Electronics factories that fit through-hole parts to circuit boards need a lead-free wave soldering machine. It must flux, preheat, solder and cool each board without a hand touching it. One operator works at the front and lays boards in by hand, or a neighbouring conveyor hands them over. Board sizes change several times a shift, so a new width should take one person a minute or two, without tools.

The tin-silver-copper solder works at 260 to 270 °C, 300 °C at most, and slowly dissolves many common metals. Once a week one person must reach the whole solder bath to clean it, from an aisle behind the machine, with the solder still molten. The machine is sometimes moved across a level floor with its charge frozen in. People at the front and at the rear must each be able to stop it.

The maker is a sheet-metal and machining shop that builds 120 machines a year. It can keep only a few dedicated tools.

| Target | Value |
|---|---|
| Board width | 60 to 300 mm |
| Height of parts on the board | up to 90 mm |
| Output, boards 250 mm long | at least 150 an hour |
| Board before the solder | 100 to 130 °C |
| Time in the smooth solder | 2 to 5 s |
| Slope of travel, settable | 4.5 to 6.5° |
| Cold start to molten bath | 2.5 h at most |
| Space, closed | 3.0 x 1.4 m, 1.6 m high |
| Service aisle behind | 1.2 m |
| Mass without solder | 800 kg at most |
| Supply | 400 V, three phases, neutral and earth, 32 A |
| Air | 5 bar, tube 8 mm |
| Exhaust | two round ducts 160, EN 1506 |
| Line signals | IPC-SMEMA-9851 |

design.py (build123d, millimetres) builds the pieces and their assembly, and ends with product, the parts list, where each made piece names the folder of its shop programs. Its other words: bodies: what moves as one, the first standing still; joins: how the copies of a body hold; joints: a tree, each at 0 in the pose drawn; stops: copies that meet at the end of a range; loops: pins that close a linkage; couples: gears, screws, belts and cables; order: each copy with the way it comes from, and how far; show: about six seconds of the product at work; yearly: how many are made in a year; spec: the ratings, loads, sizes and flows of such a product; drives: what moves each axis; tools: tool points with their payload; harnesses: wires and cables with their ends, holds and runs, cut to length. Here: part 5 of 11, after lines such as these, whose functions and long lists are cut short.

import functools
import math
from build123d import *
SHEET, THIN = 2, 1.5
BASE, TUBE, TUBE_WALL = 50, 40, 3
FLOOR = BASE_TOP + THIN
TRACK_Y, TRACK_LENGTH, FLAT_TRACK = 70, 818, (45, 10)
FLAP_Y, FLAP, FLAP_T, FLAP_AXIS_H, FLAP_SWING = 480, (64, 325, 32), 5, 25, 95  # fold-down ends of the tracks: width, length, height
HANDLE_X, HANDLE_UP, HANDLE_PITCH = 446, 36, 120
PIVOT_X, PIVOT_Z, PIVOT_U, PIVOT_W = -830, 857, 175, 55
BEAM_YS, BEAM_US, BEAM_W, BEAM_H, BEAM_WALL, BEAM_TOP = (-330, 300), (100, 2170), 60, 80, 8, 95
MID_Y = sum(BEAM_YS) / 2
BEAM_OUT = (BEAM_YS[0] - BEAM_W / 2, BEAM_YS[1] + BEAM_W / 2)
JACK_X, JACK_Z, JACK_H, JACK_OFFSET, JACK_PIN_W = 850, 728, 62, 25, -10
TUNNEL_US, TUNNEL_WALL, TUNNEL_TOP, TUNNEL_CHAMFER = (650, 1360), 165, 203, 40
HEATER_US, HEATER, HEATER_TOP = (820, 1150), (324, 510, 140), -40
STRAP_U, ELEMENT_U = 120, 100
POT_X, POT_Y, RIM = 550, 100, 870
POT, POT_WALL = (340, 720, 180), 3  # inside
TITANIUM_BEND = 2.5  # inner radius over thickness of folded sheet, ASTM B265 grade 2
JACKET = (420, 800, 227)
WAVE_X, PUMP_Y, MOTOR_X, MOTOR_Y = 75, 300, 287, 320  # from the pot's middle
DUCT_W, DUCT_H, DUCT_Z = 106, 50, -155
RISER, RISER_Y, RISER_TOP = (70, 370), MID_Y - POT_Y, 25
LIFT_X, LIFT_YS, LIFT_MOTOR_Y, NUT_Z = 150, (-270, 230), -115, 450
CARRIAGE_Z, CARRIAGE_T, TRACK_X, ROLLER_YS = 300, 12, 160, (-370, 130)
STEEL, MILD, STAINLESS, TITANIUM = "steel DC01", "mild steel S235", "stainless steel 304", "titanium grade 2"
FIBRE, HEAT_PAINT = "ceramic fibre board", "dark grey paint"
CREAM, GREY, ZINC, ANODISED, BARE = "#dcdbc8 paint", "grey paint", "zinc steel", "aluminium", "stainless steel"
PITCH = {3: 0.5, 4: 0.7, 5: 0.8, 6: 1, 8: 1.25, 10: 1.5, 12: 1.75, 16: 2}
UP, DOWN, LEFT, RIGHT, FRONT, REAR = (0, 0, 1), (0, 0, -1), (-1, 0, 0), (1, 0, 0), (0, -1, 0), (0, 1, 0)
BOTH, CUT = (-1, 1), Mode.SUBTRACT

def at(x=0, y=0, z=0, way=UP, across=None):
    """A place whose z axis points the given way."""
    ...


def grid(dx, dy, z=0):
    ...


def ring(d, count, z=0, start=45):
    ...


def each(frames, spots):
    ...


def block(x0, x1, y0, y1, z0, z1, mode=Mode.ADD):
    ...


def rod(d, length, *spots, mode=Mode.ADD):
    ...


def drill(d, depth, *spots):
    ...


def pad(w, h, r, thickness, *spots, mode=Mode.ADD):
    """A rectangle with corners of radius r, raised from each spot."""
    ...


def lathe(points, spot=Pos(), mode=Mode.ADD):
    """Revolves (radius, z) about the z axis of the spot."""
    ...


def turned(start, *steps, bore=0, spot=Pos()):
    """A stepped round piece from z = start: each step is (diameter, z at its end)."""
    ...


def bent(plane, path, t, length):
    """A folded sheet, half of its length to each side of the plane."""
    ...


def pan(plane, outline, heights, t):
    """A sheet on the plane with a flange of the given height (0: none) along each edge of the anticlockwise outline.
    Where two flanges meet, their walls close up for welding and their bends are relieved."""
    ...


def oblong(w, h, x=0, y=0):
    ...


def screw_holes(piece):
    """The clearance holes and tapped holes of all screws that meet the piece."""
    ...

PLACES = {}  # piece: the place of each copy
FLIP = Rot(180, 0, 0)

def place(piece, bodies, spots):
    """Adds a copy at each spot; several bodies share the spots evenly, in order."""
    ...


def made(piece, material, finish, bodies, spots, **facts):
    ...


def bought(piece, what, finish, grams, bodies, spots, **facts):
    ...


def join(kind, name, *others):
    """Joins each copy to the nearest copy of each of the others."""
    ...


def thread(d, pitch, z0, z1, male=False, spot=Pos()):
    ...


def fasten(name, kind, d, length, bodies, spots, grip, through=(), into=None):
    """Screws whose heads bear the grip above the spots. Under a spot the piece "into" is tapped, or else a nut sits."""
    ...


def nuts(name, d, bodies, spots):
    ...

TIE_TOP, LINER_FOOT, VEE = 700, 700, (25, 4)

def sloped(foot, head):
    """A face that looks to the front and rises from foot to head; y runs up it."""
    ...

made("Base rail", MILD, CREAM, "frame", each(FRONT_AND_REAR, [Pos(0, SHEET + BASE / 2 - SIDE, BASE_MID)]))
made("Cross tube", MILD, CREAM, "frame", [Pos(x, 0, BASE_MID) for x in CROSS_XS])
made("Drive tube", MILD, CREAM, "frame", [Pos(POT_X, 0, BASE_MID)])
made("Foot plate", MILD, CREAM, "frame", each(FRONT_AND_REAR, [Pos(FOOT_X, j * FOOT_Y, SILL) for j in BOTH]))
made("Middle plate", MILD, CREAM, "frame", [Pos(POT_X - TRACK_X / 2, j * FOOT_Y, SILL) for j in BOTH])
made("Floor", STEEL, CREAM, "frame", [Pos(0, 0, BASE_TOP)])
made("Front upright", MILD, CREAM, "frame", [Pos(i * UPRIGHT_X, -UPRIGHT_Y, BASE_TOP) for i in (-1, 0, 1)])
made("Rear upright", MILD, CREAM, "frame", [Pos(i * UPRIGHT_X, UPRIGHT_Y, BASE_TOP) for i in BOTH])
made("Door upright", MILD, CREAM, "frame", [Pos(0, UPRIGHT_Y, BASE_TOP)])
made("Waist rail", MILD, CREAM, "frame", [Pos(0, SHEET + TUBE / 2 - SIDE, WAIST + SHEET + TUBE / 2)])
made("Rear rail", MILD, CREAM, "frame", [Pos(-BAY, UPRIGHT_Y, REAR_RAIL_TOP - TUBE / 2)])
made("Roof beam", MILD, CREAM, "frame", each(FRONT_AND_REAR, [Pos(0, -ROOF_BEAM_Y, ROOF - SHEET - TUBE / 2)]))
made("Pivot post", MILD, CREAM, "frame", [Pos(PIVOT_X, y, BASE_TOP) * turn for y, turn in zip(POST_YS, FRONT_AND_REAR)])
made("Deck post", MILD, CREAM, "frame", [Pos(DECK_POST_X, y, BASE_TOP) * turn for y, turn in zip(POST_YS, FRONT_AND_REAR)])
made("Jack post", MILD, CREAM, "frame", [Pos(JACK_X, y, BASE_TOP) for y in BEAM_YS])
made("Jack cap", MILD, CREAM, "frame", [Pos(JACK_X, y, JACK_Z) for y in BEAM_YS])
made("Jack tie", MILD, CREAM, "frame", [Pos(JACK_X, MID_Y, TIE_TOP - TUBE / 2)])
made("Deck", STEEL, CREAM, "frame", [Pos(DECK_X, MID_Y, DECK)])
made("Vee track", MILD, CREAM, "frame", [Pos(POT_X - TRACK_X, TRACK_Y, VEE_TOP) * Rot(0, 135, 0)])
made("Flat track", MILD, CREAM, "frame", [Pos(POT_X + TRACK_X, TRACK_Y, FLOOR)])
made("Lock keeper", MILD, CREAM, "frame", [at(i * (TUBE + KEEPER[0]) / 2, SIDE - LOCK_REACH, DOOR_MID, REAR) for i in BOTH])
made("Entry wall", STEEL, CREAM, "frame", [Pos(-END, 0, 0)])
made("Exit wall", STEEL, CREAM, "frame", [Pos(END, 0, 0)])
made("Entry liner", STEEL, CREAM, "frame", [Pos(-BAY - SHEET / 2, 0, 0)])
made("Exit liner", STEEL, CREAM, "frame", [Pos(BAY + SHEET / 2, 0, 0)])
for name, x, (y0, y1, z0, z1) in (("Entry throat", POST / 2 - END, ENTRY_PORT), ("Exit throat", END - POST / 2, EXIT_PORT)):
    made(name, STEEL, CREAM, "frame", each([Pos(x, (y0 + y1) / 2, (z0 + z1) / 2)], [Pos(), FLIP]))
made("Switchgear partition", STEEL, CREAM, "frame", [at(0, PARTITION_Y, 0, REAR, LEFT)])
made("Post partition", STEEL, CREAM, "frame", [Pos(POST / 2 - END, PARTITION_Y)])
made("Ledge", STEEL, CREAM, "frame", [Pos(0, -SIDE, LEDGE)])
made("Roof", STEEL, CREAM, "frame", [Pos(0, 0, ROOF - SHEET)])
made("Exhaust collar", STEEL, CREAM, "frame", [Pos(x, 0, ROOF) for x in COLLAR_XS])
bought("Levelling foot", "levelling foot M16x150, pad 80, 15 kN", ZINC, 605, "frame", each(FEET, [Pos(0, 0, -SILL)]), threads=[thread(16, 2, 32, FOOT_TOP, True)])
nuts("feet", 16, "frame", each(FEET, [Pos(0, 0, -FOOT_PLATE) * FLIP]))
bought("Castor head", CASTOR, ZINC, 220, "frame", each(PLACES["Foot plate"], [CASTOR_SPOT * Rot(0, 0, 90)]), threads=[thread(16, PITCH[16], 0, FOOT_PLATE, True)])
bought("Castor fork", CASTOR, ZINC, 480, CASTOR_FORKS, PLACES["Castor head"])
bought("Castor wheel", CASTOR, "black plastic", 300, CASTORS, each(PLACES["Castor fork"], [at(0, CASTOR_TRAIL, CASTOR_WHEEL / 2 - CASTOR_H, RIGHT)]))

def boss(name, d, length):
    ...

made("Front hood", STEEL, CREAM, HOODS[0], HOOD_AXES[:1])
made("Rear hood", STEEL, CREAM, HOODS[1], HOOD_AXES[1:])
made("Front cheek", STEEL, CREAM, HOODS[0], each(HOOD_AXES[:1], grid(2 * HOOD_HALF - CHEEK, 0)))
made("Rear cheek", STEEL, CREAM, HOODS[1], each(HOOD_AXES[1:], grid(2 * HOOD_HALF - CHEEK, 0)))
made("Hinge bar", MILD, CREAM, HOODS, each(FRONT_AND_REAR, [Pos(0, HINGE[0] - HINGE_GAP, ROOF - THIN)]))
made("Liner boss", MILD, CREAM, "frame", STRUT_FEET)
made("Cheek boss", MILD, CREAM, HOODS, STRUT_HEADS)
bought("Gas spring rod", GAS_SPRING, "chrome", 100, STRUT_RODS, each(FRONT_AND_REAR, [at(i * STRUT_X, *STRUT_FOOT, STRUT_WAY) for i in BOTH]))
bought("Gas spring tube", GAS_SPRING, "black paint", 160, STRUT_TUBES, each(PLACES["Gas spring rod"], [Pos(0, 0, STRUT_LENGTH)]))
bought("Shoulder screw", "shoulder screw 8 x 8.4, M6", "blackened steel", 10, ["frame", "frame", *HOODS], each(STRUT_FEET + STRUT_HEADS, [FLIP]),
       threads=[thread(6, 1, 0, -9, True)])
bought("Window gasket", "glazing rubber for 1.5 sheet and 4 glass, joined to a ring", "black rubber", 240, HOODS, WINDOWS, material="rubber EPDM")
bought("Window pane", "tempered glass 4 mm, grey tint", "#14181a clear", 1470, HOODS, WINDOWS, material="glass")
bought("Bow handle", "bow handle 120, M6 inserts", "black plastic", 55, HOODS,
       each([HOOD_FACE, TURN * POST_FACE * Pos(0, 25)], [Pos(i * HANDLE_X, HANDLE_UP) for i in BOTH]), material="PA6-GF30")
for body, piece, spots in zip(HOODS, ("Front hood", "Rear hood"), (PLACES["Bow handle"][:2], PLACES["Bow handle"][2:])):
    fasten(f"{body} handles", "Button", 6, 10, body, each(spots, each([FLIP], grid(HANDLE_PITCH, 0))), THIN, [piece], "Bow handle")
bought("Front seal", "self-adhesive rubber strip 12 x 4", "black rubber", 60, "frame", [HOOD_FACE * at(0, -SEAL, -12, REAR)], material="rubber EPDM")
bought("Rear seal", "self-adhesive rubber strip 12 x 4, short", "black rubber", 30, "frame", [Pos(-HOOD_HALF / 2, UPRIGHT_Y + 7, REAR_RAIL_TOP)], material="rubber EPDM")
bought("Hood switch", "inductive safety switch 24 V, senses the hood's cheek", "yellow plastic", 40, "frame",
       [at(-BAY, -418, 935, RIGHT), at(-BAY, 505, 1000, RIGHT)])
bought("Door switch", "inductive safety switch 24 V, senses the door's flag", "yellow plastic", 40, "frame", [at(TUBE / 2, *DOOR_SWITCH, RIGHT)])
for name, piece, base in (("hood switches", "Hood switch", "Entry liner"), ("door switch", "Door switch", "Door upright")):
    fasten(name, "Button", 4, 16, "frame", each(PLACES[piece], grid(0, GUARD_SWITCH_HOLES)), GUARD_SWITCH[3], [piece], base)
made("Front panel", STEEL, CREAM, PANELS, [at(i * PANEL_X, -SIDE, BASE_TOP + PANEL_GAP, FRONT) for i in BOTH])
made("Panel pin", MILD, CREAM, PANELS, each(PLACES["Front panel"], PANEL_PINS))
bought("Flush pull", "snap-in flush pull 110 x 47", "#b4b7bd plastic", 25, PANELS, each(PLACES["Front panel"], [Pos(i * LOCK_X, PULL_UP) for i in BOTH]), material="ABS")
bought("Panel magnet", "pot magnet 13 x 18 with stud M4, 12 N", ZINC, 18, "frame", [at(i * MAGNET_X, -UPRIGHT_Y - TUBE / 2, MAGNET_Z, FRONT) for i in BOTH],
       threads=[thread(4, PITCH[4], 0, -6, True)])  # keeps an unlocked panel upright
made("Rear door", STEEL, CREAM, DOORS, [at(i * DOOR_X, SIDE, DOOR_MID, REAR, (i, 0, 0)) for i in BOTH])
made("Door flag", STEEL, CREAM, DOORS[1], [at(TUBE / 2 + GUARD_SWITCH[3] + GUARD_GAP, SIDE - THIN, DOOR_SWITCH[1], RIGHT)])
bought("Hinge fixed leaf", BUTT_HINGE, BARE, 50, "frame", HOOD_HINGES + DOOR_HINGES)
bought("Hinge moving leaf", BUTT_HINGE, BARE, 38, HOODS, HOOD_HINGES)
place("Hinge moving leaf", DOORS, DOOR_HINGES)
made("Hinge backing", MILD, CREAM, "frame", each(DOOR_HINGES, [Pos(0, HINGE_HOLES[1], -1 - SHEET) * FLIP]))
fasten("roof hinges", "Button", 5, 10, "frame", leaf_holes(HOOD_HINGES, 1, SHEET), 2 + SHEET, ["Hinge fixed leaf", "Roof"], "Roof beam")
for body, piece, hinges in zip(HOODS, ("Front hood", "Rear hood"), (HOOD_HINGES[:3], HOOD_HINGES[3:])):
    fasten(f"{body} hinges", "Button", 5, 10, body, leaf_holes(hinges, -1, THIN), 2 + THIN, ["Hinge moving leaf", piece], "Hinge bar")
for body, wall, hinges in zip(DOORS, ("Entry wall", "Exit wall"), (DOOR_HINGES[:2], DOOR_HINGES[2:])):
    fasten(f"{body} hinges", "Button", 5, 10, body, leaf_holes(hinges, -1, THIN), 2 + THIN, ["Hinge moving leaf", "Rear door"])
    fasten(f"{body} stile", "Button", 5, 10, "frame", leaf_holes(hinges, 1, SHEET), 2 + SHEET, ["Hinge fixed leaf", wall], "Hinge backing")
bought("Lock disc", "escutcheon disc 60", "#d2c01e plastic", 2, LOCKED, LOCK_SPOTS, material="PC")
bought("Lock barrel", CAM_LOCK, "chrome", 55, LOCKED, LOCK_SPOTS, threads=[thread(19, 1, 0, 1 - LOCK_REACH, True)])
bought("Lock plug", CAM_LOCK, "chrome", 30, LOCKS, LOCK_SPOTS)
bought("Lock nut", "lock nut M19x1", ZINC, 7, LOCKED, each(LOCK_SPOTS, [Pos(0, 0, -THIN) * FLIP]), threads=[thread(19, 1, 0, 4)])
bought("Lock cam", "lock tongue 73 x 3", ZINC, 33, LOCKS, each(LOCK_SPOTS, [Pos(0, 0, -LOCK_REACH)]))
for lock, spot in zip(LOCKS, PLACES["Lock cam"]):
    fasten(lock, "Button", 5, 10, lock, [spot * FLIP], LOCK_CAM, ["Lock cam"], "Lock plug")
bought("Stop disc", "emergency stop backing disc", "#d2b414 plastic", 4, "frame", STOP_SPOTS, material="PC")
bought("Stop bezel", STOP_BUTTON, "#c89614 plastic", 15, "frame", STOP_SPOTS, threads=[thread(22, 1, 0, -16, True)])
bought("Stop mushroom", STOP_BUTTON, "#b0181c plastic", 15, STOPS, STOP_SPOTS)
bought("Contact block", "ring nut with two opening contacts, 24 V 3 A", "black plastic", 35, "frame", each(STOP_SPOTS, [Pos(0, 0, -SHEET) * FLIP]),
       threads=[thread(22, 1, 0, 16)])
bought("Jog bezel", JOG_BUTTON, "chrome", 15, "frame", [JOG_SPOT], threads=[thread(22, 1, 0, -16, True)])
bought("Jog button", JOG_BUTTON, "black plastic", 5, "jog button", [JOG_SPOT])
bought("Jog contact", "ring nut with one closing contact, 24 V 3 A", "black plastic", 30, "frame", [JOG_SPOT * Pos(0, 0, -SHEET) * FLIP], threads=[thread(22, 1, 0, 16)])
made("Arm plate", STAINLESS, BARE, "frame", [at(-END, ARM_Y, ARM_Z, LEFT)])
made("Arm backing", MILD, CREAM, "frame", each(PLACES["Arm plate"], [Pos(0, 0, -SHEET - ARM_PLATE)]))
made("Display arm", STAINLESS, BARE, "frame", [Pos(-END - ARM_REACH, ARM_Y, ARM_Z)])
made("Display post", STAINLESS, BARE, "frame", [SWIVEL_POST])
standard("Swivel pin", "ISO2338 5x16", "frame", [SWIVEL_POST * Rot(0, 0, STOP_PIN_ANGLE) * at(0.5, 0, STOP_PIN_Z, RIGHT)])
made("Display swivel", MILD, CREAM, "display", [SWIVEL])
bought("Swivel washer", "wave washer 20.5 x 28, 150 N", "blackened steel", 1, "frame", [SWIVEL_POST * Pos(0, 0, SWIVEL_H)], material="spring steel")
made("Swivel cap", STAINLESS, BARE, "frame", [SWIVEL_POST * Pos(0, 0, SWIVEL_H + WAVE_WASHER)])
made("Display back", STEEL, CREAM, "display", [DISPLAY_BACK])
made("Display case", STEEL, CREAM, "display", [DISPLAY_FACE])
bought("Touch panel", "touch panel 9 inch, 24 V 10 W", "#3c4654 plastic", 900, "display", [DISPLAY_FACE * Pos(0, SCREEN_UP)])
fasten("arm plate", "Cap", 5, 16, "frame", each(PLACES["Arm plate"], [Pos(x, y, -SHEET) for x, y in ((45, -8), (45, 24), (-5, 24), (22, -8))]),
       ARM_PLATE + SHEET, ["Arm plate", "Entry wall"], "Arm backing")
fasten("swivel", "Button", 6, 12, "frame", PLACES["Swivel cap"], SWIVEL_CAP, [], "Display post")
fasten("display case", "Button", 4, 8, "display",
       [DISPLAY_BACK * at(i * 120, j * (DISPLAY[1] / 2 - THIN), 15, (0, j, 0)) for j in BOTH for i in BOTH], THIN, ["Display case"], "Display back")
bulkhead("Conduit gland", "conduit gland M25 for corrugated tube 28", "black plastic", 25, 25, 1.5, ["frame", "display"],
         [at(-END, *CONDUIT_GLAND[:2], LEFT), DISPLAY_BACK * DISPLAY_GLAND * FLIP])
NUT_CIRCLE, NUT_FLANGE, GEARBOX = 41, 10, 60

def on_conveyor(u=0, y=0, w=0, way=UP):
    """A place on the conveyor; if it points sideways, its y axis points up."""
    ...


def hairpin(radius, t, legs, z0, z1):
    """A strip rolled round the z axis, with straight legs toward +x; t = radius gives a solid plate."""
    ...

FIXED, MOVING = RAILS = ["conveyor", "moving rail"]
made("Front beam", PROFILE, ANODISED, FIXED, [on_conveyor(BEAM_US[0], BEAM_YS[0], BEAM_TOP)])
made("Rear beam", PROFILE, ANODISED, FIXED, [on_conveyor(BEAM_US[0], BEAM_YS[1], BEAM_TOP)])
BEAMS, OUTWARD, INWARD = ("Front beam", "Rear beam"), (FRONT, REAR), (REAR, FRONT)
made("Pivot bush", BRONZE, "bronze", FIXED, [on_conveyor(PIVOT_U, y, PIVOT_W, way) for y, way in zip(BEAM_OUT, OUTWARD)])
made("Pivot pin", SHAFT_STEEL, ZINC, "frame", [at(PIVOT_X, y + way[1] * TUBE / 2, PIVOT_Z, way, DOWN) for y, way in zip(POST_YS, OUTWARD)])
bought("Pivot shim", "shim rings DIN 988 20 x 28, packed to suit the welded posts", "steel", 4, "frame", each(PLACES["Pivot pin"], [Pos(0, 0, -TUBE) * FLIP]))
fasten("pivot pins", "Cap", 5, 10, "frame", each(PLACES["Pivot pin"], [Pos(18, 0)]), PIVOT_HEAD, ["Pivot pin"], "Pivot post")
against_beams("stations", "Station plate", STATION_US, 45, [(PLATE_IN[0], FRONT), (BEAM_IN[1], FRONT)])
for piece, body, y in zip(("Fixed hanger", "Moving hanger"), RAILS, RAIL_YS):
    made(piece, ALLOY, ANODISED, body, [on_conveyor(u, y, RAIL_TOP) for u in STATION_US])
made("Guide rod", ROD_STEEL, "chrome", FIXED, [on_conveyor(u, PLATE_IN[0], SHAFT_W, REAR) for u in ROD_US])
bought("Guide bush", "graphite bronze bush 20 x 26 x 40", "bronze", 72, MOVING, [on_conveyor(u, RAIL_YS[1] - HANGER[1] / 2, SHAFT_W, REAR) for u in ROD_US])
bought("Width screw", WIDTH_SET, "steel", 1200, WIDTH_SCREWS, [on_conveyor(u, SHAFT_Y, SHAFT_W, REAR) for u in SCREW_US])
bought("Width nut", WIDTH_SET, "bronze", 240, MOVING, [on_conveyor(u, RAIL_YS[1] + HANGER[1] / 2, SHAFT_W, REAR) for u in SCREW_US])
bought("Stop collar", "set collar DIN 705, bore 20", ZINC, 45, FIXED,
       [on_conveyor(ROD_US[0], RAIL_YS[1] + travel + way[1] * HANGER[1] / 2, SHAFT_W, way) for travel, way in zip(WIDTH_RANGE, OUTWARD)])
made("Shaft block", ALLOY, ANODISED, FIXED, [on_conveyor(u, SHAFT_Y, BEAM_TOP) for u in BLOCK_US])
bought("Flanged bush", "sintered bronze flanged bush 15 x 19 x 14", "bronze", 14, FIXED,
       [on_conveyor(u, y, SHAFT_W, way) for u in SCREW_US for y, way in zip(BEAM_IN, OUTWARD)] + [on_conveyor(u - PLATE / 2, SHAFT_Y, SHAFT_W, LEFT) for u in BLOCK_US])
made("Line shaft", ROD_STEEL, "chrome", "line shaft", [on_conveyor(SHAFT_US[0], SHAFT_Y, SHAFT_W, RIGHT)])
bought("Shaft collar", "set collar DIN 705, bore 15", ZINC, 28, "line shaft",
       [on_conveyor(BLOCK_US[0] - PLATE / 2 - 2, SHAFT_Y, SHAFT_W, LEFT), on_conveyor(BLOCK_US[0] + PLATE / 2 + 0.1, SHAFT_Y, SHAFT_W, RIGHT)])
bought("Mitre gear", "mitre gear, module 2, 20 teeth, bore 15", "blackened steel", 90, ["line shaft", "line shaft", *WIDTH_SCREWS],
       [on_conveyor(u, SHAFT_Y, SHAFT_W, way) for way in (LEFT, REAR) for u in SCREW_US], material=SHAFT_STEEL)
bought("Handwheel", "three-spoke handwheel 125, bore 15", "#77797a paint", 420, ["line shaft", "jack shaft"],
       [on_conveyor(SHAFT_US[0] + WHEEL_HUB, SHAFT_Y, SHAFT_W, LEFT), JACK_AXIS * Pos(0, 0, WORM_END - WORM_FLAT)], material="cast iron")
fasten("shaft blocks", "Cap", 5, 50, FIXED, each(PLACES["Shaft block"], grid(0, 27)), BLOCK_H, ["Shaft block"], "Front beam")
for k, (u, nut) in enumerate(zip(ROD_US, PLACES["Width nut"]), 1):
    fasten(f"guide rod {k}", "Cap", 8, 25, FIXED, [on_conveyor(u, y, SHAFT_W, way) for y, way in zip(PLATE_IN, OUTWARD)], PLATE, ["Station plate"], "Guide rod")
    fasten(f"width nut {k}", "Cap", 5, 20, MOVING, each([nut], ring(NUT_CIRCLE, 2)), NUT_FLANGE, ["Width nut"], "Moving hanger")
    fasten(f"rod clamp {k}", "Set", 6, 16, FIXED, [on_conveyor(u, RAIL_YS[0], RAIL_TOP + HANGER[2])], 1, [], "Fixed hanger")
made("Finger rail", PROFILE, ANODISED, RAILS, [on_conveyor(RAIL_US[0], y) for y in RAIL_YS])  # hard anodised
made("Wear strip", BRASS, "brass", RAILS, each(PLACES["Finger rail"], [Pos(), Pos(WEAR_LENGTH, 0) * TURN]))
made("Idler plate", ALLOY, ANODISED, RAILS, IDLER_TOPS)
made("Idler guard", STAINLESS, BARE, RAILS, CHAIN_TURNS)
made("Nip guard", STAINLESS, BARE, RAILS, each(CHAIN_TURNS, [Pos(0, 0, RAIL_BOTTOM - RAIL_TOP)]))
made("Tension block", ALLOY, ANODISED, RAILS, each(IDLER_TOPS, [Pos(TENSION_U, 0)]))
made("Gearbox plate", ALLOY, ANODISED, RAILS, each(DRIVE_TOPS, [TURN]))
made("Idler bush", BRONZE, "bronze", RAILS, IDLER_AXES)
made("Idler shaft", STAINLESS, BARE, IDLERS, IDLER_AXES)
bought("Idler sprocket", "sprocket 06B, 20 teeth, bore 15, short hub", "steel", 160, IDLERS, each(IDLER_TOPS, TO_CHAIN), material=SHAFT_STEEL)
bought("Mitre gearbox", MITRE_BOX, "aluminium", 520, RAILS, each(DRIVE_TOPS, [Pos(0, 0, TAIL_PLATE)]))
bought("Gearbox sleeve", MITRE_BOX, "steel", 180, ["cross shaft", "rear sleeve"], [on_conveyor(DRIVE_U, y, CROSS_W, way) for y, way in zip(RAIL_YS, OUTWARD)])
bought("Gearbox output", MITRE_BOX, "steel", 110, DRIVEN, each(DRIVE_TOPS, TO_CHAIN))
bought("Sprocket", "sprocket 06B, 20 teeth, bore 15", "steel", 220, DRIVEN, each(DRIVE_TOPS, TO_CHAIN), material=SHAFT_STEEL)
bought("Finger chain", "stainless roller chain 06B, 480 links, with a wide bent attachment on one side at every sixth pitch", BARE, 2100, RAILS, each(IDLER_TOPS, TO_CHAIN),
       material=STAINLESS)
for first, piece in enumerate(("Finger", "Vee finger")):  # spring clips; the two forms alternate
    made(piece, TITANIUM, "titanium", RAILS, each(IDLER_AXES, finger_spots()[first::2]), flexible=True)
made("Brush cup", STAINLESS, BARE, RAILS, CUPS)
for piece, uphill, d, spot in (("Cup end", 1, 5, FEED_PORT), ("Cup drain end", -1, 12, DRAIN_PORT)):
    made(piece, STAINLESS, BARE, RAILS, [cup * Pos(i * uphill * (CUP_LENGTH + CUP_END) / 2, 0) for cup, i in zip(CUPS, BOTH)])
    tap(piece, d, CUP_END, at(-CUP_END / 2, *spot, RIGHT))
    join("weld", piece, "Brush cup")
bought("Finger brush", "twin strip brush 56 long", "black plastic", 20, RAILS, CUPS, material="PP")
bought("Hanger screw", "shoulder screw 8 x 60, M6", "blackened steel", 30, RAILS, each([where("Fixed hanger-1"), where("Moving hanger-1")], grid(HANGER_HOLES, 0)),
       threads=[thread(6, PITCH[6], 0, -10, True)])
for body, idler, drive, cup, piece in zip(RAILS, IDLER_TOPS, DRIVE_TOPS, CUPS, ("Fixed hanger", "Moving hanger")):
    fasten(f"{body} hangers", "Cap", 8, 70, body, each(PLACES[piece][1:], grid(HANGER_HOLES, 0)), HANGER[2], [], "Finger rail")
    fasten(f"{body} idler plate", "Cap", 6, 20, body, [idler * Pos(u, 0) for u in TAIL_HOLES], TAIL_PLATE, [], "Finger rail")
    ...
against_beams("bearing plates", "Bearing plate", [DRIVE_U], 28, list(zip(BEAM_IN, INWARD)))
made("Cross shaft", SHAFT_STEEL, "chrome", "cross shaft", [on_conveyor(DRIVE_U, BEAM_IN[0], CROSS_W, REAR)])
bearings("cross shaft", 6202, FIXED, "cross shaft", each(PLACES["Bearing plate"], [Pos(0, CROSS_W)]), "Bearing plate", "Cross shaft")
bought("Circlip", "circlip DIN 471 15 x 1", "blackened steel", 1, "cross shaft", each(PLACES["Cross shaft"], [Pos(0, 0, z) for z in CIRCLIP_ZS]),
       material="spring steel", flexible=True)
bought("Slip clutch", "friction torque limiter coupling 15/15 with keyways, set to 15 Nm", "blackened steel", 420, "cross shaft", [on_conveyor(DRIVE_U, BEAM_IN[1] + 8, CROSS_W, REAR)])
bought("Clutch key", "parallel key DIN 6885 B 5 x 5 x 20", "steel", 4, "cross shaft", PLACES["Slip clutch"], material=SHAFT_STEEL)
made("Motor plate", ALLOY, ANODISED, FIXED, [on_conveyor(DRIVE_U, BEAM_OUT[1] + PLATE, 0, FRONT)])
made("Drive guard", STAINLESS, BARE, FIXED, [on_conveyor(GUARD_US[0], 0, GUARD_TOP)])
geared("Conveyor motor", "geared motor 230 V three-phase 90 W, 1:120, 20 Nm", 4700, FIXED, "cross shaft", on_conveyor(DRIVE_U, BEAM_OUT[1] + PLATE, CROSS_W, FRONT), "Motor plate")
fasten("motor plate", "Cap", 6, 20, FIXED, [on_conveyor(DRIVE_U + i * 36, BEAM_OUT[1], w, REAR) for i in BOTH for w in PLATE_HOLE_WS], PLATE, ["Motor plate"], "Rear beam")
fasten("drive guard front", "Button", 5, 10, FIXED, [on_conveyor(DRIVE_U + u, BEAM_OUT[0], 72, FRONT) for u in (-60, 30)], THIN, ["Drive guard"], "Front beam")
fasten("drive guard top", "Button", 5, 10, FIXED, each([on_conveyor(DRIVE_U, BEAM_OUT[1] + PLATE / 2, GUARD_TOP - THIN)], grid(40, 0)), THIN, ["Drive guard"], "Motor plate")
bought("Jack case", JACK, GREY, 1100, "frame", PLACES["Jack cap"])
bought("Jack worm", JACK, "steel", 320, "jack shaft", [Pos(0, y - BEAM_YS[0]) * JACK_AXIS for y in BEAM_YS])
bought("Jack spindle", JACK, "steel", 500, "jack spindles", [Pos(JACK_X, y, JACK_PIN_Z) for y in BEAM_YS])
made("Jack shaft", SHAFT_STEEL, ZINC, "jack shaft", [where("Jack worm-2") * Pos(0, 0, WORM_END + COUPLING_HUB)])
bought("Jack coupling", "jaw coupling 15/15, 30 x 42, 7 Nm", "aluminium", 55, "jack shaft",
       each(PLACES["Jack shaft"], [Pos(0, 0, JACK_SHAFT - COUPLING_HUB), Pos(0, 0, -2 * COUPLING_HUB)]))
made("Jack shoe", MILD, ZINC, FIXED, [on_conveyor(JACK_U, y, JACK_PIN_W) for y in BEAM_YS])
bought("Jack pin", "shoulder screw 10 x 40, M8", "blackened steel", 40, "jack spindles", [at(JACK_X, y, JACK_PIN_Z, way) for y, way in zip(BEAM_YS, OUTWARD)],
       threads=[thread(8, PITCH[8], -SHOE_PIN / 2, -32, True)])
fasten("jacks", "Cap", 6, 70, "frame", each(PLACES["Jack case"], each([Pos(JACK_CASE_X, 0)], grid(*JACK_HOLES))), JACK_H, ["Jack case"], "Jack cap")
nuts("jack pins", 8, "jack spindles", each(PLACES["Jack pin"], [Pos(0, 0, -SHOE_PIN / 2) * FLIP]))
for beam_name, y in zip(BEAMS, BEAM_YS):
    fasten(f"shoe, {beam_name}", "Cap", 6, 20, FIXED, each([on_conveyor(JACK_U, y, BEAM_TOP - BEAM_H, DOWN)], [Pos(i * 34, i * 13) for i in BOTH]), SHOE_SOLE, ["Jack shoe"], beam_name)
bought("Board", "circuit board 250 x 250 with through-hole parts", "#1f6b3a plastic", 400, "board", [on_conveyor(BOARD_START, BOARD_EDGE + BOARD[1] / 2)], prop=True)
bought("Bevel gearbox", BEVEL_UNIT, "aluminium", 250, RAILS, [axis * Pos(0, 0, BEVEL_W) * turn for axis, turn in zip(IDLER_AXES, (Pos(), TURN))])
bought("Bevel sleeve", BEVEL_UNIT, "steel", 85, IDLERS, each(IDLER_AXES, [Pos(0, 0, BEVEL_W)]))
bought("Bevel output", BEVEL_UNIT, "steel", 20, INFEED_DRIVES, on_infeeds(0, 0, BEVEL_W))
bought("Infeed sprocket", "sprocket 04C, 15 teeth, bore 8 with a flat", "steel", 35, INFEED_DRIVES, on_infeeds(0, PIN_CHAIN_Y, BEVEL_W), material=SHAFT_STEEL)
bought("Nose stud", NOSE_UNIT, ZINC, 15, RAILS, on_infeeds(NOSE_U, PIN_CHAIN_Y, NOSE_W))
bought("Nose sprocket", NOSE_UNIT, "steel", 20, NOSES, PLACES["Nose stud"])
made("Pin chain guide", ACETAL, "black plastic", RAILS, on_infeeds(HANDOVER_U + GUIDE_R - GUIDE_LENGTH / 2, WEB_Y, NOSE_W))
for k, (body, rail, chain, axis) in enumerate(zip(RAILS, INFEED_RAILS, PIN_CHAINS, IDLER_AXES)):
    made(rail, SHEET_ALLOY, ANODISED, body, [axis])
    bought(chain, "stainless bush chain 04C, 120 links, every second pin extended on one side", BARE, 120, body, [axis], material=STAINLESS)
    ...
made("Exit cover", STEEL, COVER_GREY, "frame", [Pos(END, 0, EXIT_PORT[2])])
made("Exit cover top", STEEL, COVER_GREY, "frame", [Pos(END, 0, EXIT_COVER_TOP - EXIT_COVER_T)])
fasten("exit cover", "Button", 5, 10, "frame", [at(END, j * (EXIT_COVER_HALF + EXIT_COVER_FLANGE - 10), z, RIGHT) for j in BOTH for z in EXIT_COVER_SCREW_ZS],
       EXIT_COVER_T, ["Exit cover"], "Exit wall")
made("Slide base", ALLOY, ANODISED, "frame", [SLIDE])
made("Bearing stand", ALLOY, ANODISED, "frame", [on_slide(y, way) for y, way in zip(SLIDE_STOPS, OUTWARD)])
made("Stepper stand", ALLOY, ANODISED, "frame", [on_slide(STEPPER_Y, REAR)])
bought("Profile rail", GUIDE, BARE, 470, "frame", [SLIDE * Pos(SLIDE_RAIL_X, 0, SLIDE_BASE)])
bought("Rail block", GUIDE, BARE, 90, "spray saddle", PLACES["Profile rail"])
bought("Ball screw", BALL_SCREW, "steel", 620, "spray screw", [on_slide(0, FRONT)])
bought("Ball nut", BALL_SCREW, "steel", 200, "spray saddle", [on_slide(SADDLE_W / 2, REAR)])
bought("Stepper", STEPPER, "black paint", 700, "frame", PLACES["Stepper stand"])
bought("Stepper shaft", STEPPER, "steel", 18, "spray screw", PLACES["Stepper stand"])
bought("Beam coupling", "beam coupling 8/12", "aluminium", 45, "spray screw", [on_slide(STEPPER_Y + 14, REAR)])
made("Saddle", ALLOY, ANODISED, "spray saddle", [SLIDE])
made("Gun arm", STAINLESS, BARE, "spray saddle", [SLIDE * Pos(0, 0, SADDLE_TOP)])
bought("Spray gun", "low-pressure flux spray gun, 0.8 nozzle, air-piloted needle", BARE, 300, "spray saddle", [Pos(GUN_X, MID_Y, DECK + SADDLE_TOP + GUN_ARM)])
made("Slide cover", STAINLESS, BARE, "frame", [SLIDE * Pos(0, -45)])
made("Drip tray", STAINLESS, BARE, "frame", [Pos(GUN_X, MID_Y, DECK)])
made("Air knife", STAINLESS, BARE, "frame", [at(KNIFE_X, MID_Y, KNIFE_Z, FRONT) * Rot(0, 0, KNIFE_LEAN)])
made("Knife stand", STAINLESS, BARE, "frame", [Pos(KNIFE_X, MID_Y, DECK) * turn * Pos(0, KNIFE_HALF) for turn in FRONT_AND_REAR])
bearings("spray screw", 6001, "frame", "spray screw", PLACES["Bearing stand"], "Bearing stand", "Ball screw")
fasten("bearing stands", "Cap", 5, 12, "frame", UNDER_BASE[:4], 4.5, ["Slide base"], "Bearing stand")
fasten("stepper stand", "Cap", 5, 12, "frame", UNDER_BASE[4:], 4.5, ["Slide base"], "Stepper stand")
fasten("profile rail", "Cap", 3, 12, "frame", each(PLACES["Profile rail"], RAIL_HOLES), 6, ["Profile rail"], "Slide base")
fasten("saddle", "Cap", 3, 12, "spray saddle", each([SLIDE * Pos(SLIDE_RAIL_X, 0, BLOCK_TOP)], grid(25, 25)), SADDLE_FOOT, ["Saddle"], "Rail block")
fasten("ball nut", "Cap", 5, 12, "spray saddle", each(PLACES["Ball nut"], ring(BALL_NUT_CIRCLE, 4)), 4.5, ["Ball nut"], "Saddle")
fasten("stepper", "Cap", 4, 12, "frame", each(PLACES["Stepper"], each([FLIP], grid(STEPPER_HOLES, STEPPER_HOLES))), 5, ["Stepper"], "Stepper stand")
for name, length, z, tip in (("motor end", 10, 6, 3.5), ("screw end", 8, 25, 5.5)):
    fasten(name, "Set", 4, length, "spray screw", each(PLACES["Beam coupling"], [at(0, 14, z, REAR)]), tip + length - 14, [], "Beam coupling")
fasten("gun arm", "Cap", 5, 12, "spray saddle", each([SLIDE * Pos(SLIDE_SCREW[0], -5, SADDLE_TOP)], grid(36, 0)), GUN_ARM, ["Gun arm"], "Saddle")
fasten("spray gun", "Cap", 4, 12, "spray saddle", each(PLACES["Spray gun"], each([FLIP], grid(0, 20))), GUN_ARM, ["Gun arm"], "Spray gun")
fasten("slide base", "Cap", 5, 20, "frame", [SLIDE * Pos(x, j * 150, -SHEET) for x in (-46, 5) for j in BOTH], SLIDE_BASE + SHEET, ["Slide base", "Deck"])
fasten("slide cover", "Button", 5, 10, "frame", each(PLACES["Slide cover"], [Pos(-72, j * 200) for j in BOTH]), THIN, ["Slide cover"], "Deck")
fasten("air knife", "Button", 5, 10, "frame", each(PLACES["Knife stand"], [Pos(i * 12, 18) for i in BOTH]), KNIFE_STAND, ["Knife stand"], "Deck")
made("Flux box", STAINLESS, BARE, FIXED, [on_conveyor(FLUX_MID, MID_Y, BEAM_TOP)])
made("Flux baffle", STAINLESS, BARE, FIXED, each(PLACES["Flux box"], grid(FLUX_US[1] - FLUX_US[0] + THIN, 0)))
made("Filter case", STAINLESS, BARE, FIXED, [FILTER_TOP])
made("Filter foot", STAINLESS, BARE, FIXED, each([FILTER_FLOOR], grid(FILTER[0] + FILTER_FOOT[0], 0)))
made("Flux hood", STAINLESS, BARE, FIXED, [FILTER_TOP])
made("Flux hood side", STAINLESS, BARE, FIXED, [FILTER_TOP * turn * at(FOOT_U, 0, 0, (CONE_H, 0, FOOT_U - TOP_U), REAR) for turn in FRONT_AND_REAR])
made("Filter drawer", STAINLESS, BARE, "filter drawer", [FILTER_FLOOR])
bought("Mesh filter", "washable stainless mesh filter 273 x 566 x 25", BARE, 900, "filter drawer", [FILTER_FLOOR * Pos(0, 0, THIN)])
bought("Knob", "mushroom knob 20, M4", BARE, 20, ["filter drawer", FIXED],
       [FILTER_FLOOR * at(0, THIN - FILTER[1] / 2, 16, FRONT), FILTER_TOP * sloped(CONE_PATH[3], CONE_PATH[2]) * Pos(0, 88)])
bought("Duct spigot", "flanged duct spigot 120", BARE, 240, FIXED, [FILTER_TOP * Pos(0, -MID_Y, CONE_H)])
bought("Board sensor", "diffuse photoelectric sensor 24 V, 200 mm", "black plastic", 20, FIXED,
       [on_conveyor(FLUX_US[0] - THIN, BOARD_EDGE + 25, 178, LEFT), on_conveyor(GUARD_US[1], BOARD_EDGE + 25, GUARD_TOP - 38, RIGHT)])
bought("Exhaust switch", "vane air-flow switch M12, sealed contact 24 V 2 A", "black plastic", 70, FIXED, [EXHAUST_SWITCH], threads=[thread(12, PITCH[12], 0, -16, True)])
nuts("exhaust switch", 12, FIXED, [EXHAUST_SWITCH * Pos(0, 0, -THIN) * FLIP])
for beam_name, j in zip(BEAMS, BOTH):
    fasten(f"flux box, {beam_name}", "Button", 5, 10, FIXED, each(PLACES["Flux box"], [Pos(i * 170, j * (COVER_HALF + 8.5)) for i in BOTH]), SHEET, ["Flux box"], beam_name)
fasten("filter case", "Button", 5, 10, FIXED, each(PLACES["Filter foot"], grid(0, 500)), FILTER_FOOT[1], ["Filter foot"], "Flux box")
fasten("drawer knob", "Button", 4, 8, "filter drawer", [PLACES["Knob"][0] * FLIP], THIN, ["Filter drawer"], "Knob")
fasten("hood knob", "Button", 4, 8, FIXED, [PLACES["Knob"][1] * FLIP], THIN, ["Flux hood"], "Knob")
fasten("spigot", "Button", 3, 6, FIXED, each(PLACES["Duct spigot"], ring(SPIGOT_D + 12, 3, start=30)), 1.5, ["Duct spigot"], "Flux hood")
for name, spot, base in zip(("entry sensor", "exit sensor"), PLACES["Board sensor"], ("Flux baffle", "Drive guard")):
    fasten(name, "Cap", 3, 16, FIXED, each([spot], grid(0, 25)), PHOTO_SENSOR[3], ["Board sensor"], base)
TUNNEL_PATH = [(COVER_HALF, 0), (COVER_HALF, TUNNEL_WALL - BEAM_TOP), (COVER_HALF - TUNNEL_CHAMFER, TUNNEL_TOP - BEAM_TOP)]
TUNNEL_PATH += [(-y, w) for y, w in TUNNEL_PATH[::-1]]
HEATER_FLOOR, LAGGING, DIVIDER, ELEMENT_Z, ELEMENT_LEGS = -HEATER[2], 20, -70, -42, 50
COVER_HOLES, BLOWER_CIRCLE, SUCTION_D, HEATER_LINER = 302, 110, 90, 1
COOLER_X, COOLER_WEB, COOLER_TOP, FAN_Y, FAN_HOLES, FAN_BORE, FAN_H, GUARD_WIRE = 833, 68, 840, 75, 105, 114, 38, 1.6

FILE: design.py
def make_heater_strap():
    half = (BEAM_OUT[1] - BEAM_OUT[0]) / 2 + 3
    height = PIVOT_W + 15 - HEATER_TOP + HEATER[2]
    with BuildPart() as strap:
        bent(Plane.YZ, [(-half, height), (-half, -3), (half, -3), (half, height)], 3, 30)
        screw_holes("Heater strap")
    return strap.part


def make_cooler_stand():
    with BuildPart() as stand:
        bent(Plane.XZ, [(JACK_X - 10 - COOLER_X, TIE_TOP - COOLER_TOP), (COOLER_WEB, TIE_TOP - COOLER_TOP), (COOLER_WEB, 0), (-63, 0)], SHEET, 4 * FAN_Y)
        with BuildSketch():
            for x in range(-50, 51, 10):  # a grille under each fan
                with Locations((x, -FAN_Y), (x, FAN_Y)):
                    SlotOverall(2 * round(math.sqrt((FAN_BORE / 2) ** 2 - x**2)), 7, rotation=90)
        extrude(amount=-SHEET, mode=CUT)
        screw_holes("Cooler stand")
    return stand.part


def make_fan_frame():
    with BuildPart() as frame:
        pad(120, 120, 6, FAN_H)
        drill(FAN_BORE, FAN_H)
        rod(48, 4)
        pad(116, 5, 0, 3, Pos(), Rot(0, 0, 90))
        rod(8, 30)
        screw_holes("Fan frame")
    return frame.part


def make_fan_guard():
    """Its wire is drawn square"""
    with BuildPart() as guard:
        for d in range(22, FAN_BORE, 17):
            turned(GUARD_WIRE, (d + GUARD_WIRE, 2 * GUARD_WIRE), bore=d - GUARD_WIRE)
        pad(math.sqrt(2) * FAN_HOLES, GUARD_WIRE, 0, GUARD_WIRE, Rot(0, 0, 45), Rot(0, 0, -45))
        rod(8, GUARD_WIRE, *grid(FAN_HOLES, FAN_HOLES))
        screw_holes("Fan guard")
    return guard.part

def make_fan_rotor():
    with BuildPart() as rotor:
        turned(5, (48, 35))
        for spot in ring(76, 5, 20):
            pad(34, 32, 0, 1.5, spot * Rot(45, 0, 0))
        drill(8.1, 25.1, Pos(0, 0, 5))
    return rotor.part


TUNNEL = on_conveyor(sum(TUNNEL_US) / 2, MID_Y, BEAM_TOP)
made("Tunnel cover", STAINLESS, BARE, FIXED, [TUNNEL])
made("Tunnel end", STAINLESS, BARE, FIXED, each([TUNNEL], grid(TUNNEL_US[1] - TUNNEL_US[0] + THIN, 0)))
made("Tunnel liner", STAINLESS, BARE, FIXED, [TUNNEL * Pos(0, 0, TUNNEL_WALL - BEAM_TOP - LAGGING - 2)])
made("Tunnel lagging", FIBRE, "white", FIXED, PLACES["Tunnel liner"])
place("Bow handle", FIXED, [TUNNEL * sloped(TUNNEL_PATH[4], TUNNEL_PATH[3]) * Pos(0, 28)])
fasten("tunnel handle", "Button", 6, 10, FIXED, each([PLACES["Bow handle"][-1] * FLIP], grid(HANDLE_PITCH, 0)), THIN, ["Tunnel cover"], "Bow handle")
join("weld", "Tunnel end", "Tunnel cover")
join("weld", "Tunnel liner", "Tunnel cover")  # spot welds, to either side of the handle
join("rests", "Tunnel lagging", "Tunnel liner")
join("rests", "Tunnel cover", *BEAMS)

ZONES, BLOWERS = [on_conveyor(u, MID_Y, HEATER_TOP) for u in HEATER_US], ["first blower", "second blower"]
BLOWER = "long-shaft oven fan motor 230 V 90 W, 2800 rpm"
ZONE_BACK = at(0, HEATER[1] / 2, ELEMENT_Z, REAR)
made("Heater box", STAINLESS, BARE, FIXED, ZONES)
made("Heater lagging", FIBRE, "white", FIXED, each(ZONES, [Pos(0, 0, HEATER_FLOOR + SHEET)]))
made("Heater liner", STAINLESS, BARE, FIXED, each(PLACES["Heater lagging"], [Pos(0, 0, LAGGING)]))
made("Heater divider", STAINLESS, BARE, FIXED, each(ZONES, [Pos(0, 0, DIVIDER)]))
made("Suction tube", STAINLESS, BARE, FIXED, PLACES["Heater divider"])
made("Heater lid", STAINLESS, BARE, FIXED, each(ZONES, [Pos(0, 0, 2 * THIN)]))
made("Heater strap", STAINLESS, BARE, FIXED, each(ZONES, grid(2 * STRAP_U, 0, HEATER_FLOOR)))
made("Terminal cover", STAINLESS, BARE, FIXED, each(ZONES, [ZONE_BACK]))
made("Terminal cover side", STAINLESS, BARE, FIXED, each(PLACES["Terminal cover"], grid(0, 40 + THIN)))
bought("Heating element", "finned hairpin element 230 V 1500 W", BARE, 700, FIXED, each(ZONES, [at(i * ELEMENT_U, HEATER[1] / 2 - SHEET, ELEMENT_Z, FRONT) for i in BOTH]),
       threads=[thread(12, PITCH[12], 0, -15, True, spot) for spot in grid(ELEMENT_LEGS, 0)])
bought("Thermocouple", "twin type K thermocouple, titanium sheath 5 x 150, M8", BARE, 40, FIXED, each(ZONES, [ZONE_BACK]), threads=[thread(8, PITCH[8], 0, -12, True)])
bought("Blower motor", BLOWER, GREY, 2350, FIXED, each(ZONES, [Pos(0, 0, HEATER_FLOOR)]))
bought("Blower shaft", BLOWER, "steel", 45, BLOWERS, PLACES["Blower motor"])
bought("Blower wheel", "stainless blower wheel 140 x 38", BARE, 330, BLOWERS, each(PLACES["Blower motor"], [Pos(0, 0, 26)]))
join("weld", "Suction tube", "Heater divider")
join("weld", "Heater strap", "Heater box")
join("weld", "Terminal cover side", "Terminal cover")
for k, (zone, blower) in enumerate(zip(ZONES, BLOWERS), 1):
    under = zone * Pos(0, 0, HEATER_FLOOR) * FLIP
    fasten(f"blower {k}", "Cap", 5, 16, FIXED, each([under], ring(BLOWER_CIRCLE, 4, -SHEET)), 5 + SHEET, ["Blower motor", "Heater box"])
    fasten(f"wheel {k}", "Button", 5, 10, blower, [zone * Pos(0, 0, HEATER_FLOOR + 40)], 0, [], "Blower shaft")
    fasten(f"divider {k}", "Button", 4, 8, FIXED, [zone * at(i * 100, j * (HEATER[1] / 2 - SHEET), DIVIDER - 24, (0, j, 0)) for j in BOTH for i in BOTH],
           SHEET, ["Heater box"], "Heater divider")
    fasten(f"lid {k}", "Button", 4, 8, FIXED, [zone * at(i * 140, j * HEATER[1] / 2, -9, (0, j, 0)) for j in BOTH for i in BOTH], THIN, ["Heater lid"], "Heater box")
    fasten(f"terminal cover {k}", "Button", 4, 8, FIXED, each([zone * ZONE_BACK], grid(COVER_HOLES, 0)), THIN, ["Terminal cover"], "Heater box")
    nuts(f"elements {k}", 12, FIXED, each([zone * ZONE_BACK], each(grid(2 * ELEMENT_U, 0), grid(ELEMENT_LEGS, 0))))
    nuts(f"thermocouple {k}", 8, FIXED, [zone * ZONE_BACK * Pos(0, 0, -SHEET) * FLIP])
    for beam_name, y, way in zip(BEAMS, BEAM_OUT, OUTWARD):
        spots = [on_conveyor(HEATER_US[k - 1] + i * STRAP_U, y, PIVOT_W, way) for i in BOTH]
        fasten(f"zone {k}, {beam_name}", "Button", 6, 12, FIXED, spots, 3, ["Heater strap"], beam_name)

FANS, FAN = ["front fan", "rear fan"], "axial fan 120 x 38 with external-rotor motor, all metal, 230 V 20 W"
made("Cooler stand", STEEL, CREAM, "frame", [Pos(COOLER_X, MID_Y, COOLER_TOP)])
bought("Fan frame", FAN, "black paint", 420, "frame", each(PLACES["Cooler stand"], grid(0, 2 * FAN_Y)))
bought("Fan rotor", FAN, "black paint", 180, FANS, PLACES["Fan frame"])
bought("Fan guard", "wire finger guard for fan 120", "nickel", 35, "frame", each(PLACES["Fan frame"], [Pos(0, 0, FAN_H)]))
fasten("cooler stand", "Button", 6, 10, "frame", each([Pos(JACK_X + 2, MID_Y, TIE_TOP)], grid(0, 2 * FAN_Y)), SHEET, ["Cooler stand"], "Jack tie")
fasten("fans", "Cap", 4, 45, "frame", each(PLACES["Fan frame"], grid(FAN_HOLES, FAN_HOLES)), FAN_H + GUARD_WIRE, ["Fan guard", "Fan frame"], "Cooler stand")


# ---------------------------------------------------------------- solder pot, pumps and carriage

POT_RIM, CARRIAGE = Pos(POT_X, POT_Y, RIM), Pos(POT_X, POT_Y, 0)
POT_OUT, POT_FOOT = POT[0] / 2 + POT_WALL, -POT[2] - POT_WALL
RIM_ROOT = POT_OUT + TITANIUM_BEND * POT_WALL  # where the rim's bend ends
JACKET_FOOT, RIM_BAR, PLATE_HEATER = -POT_WALL - JACKET[2], (20, 10), 15
JACKET_IN = (JACKET[0] / 2 - SHEET, JACKET[1] / 2 - SHEET)
RIM_HOLES = (JACKET_IN[0] - RIM_BAR[0] / 2, JACKET_IN[1] - RIM_BAR[0] / 2)
BEAD_ROOM = 4  # under the rim bars, for their fillet welds
LAGGING_H = JACKET[2] - SHEET - RIM_BAR[1] - BEAD_ROOM
DRAIN_Z, LEAD_Z, LEAD_HOLE, JUNCTION, JUNCTION_HOLES = 15 - POT[2], -70, 12, (110, 70, 50), 84
DRAIN_THREAD, DRAIN_BOSS, DRAIN_RELIEF = 16, (28, 14), (13, 3.15)  # M16; diameter and length of the boss, and of the thread's relief
DRAIN_NECK, DRAIN_HEAD, DRAIN_HOLE = (22, 50), (30, 86), 24  # diameters and ends, from the pot's inner face; hole in lagging and jacket
DRAIN_SEAT, DRAIN_ROOM, DRAIN_OUTLET = 8, (14, 10), (10, 60)  # bore of the seat; bore and floor of the room behind it; the outlet's bore and place
NEEDLE_TIP, NEEDLE_STEM, NEEDLE_ANGLE, DRILL_ANGLE = 5, 10, 60, 118
NEEDLE_THREAD, NEEDLE_END, NEEDLE_FLATS = 16, 18, (13, 12)  # lengths in the valve and before it; across and along the flats
EYE_BOLT_YS = (-180, 190)
PRESS_BAR, PRESS_Z, PRESS_YS = (8, 480, 25), -95, (-220, 0, 220)  # its screws hold a side heater on the pot's wall
SIDE_HEATER = (700, 165)  # length and height: it has room to grow between the pot's ends and under its rim
NOZZLE_BOSS, NOZZLE_SCREW_Z, NOZZLE_PLAY = (12, 6), 16, 0.4
NOZZLE = tuple(side + 2 * NOZZLE_PLAY for side in RISER)  # inside of a head
DROSS_SLEEVE, SLEEVE_PORTS = (92, 95), (12, 20)  # diameter and height; the same of its four ports
HEATER_LEADS = [(110, POT_FOOT - PLATE_HEATER / 2), *[(i * (POT_OUT + 6), LEAD_Z) for i in (1, -1)]]  # (x, z)
DUCT_LENGTH, DUCT_TOP = PUMP_Y - RISER_Y + RISER[1] / 2, DUCT_Z + DUCT_H + 2 * SHEET
LOW_MELT = -65  # lowest level of the bath while both waves run
WEIR_X, WEIR_Z, WEIR_SLOTS, CHUTE_X, UNDER_MELT = 60, 36, grid(260, 0), 92, LOW_MELT - 5
PROBE_Y = 35  # behind the pumps' axes
SKIRT = 7  # lower edge of the nozzle heads
IMPELLER, VANE, STUB_D = (82, 4), (20, 4, 40), 16  # disc; a vane's width, thickness and depth; the shaft's end in the disc
VANES = each(ring(60, 6), [Rot(0, 0, 20)])
VANE_TAB = 10
GROOVE_Z = (8.5, 2, 9, 34)  # ISO 4183 section Z: datum width, height over and depth under the datum, angle
HOUSING_BORE, SPACER_BORE = 30, 15.25
MOTOR_FACE, HOUSING_CIRCLE, HOUSING_FLANGE, HOUSING_D, BELT_GUARD_TOP = 95, 66, 10, 50, 136
MOTOR_SHAFT, MOTOR_STAND, NUT_PLATE = (11, 4.5), 5, 10  # a pump motor's shaft and its flat; thicknesses
LEG_Z = NUT_Z + NUT_FLANGE + NUT_PLATE
CARRIAGE_TOP = CARRIAGE_Z + CARRIAGE_T
LIFT_CHAIN_Z, LIFT_STAND_H, ROLLER_D = CARRIAGE_TOP + 30, 52, 60
LIFT_STAND_SLOTS, CHAIN_TAKE_UP = grid(240, 50), 10
ROLLER_W, ROLLER_HOLES, FORK_PLATE = 30, (46, 72), 4
CARRIAGE_W, CARRIAGE_YS = 2 * TRACK_X + 76, (-485, 285)
CHAIN_GUARD, CHAIN_GUARD_HOLES = (38, 56), 160  # reach and height
SPROCKET_COVER = (-55, 100)  # before and behind the front lift screws
CLEVIS_W, CLEVIS_LENGTH, FLAP_PIN_HOLE, PLUG_D, PLUG_WELDS = FLAP[0] + 2 * FLAP_T + 1, 78, 10.2, 14, [Pos(i * 10, 20) for i in BOTH]
ROLLER_H = CARRIAGE_Z - FLOOR - FLAT_TRACK[1]
CRADLE_Z = RIM + JACKET_FOOT - TUBE / 2
LIFT_WHEELS = [(LIFT_X, LIFT_YS[0]), (LIFT_X, LIFT_YS[1]), (-LIFT_X, LIFT_YS[1]), (-LIFT_X, LIFT_YS[0])]
BELT_SPAN = math.hypot(MOTOR_X - WAVE_X, MOTOR_Y - PUMP_Y)


def eased(path, t):
    """The path of a titanium sheet: corners with no radius of their own get the one that it needs."""
    return [p if len(p) == 3 else (*p, TITANIUM_BEND * t) for p in path]


def make_pot_shell():
    half = [(POT_OUT, POT_FOOT), (POT_OUT, -POT_WALL), (JACKET[0] / 2, -POT_WALL)]
    with BuildPart() as shell:
        bent(Plane.XZ, eased([(-x, z) for x, z in half[::-1]] + half, POT_WALL), POT_WALL, JACKET[1])
        for j in BOTH:
            block(-RIM_ROOT, RIM_ROOT, j * POT[1] / 2, j * JACKET[1] / 2, POT_FOOT, 0, CUT)
        screw_holes("Pot shell")
    return shell.part


def pot_end(name, drain):
    with BuildPart() as plate:
        bent(Plane.YZ, eased([((JACKET[1] - POT[1]) / 2, 0), (0, 0), (0, POT_FOOT)], POT_WALL), POT_WALL, 2 * RIM_ROOT)
        for i in BOTH:  # under the rim only a welding lip stands out, which the heaters' leads pass
            block(i * (POT_OUT + POT_WALL), i * RIM_ROOT, 0, POT_WALL, POT_FOOT, POT_FOOT + SIDE_HEATER[1], CUT)
        if drain:
            drill(DRAIN_THREAD + 1, POT_WALL, at(0, 0, DRAIN_Z, REAR))
        screw_holes(name)
    return plate.part


def make_pot_front():
    return pot_end("Pot front", False)


def make_pot_rear():
    return pot_end("Pot rear", True)


def make_drain_boss():
    return boss("Drain boss", *DRAIN_BOSS)


def cone_length(d0, d1, angle):
    return (d1 - d0) / 2 / math.tan(math.radians(angle / 2))


SEAT_Z = DRAIN_ROOM[1] - cone_length(DRAIN_SEAT, DRAIN_ROOM[0], DRILL_ANGLE)
NEEDLE_ROOT, NEEDLE_TOP = DRAIN_HEAD[1] - NEEDLE_THREAD, DRAIN_HEAD[1] + NEEDLE_END
THREAD_LEAD = 1.5  # chamfer where a thread begins


def make_drain_valve():
    """Its shoulder seals on the pot's wall. The seat lies inside the lagging, where the solder stays molten."""
    (room, floor), (head, top), start = DRAIN_ROOM, DRAIN_HEAD, -DRAIN_BOSS[1]
    with BuildPart() as valve:
        turned(start, (DRAIN_THREAD, POT_WALL - DRAIN_RELIEF[1]), (DRAIN_RELIEF[0], POT_WALL), DRAIN_NECK, DRAIN_HEAD)
        chamfer(valve.edges().sort_by(Axis.Z)[0], THREAD_LEAD)
        lathe([(0, start), (DRAIN_SEAT / 2, start), (DRAIN_SEAT / 2, SEAT_Z), (room / 2, floor), (room / 2, top), (0, top)], mode=CUT)
        drill(DRAIN_OUTLET[0], head / 2, at(0, 0, DRAIN_OUTLET[1], REAR))
        screw_holes("Drain valve")
    return valve.part


def make_drain_needle():
    """It has the valve's origin, and is drawn shut."""
    tip, stem = ((d / 2, SEAT_Z + cone_length(DRAIN_SEAT, d, NEEDLE_ANGLE)) for d in (NEEDLE_TIP, NEEDLE_STEM))
    r, (across, length) = DRAIN_THREAD / 2, NEEDLE_FLATS
    with BuildPart() as needle:
        lathe([(0, tip[1]), tip, stem, (stem[0], NEEDLE_ROOT), (r - THREAD_LEAD, NEEDLE_ROOT), (r, NEEDLE_ROOT + THREAD_LEAD), (r, NEEDLE_TOP), (0, NEEDLE_TOP)])
        for j in BOTH:
            block(-r, r, j * across / 2, j * r, NEEDLE_TOP - length, NEEDLE_TOP, CUT)
    return needle.part


def make_jacket():
    with BuildPart() as jacket:
        pan(Plane.XY.offset(JACKET_FOOT), oblong(*JACKET[:2]), [JACKET[2]] * 4, SHEET)
        drill(DRAIN_HOLE, SHEET, at(0, JACKET[1] / 2, DRAIN_Z, FRONT))
        drill(LEAD_HOLE + 4, SHEET, *[at(x, JACKET[1] / 2, z, FRONT) for x, z in HEATER_LEADS])  # the lagging keeps the leads off these edges
        screw_holes("Jacket")
    return jacket.part


def make_long_rim_bar():
    with BuildPart() as bar:
        pad(RIM_BAR[0], 2 * JACKET_IN[1], 0, RIM_BAR[1], FLIP)
        screw_holes("Long rim bar")
    return bar.part


def make_short_rim_bar():
    with BuildPart() as bar:
        pad(2 * (JACKET_IN[0] - RIM_BAR[0]), RIM_BAR[0], 0, RIM_BAR[1], FLIP)
        screw_holes("Short rim bar")
    return bar.part


def make_press_bar():
    with BuildPart() as bar:
        Box(*PRESS_BAR, align=(Align.MIN, Align.CENTER, Align.CENTER))
        screw_holes("Press bar")
    return bar.part


def make_floor_lagging():
    with BuildPart() as board:
        pad(2 * (POT_OUT + PLATE_HEATER), POT[1] + 2 * POT_WALL, 0, POT_FOOT - PLATE_HEATER - JACKET_FOOT - SHEET)
    return board.part


def make_side_lagging():
    with BuildPart() as board:
        pad(JACKET_IN[0] - POT_OUT - PLATE_HEATER, 2 * (JACKET_IN[1] - RIM_BAR[0]), 0, LAGGING_H)
        chamfer(board.edges().group_by(Axis.Z)[0].sort_by(Axis.X)[-1], SHEET)
        screw_holes("Side lagging")
    return board.part


def make_end_lagging():
    thickness = JACKET_IN[1] - POT[1] / 2 - POT_WALL
    with BuildPart() as board:
        pad(2 * (POT_OUT + PLATE_HEATER), thickness, 0, LAGGING_H)
        chamfer(board.edges().group_by(Axis.Z)[0].sort_by(Axis.Y)[-1], SHEET)
        for d, spots in ((DRAIN_HOLE, [(0, DRAIN_Z)]), (LEAD_HOLE, HEATER_LEADS), (8, [(0, LEAD_Z + j * JUNCTION_HOLES / 2) for j in BOTH])):
            drill(d, thickness, *[at(x, -thickness / 2, z - JACKET_FOOT - SHEET, REAR) for x, z in spots])
    return board.part


def make_floor_heater():
    with BuildPart() as plate:
        pad(2 * (POT_OUT + PLATE_HEATER), POT[1] + 2 * POT_WALL, 8, PLATE_HEATER)
    return plate.part


def make_side_heater():
    with BuildPart() as plate:
        pad(PLATE_HEATER, SIDE_HEATER[0], 0, SIDE_HEATER[1])
        chamfer(plate.edges().filter_by(Axis.Y).group_by(Axis.Z)[-1], 3)
    return plate.part


def make_duct_floor():
    """The duct's pieces have their origin on the pump's axis, and run along x."""
    with BuildPart() as plate:
        extrude(*hairpin(DUCT_W / 2 + 2, DUCT_W, DUCT_LENGTH + 4, 0, SHEET))
        drill(52, SHEET)
    return plate.part


def make_duct_wall():
    with BuildPart() as wall:
        extrude(*hairpin(DUCT_W / 2, SHEET, DUCT_LENGTH, 0, DUCT_H))
    return wall.part


def make_duct_end():
    with BuildPart() as plate:
        block(0, SHEET, -DUCT_W / 2, DUCT_W / 2, 0, DUCT_H)
    return plate.part
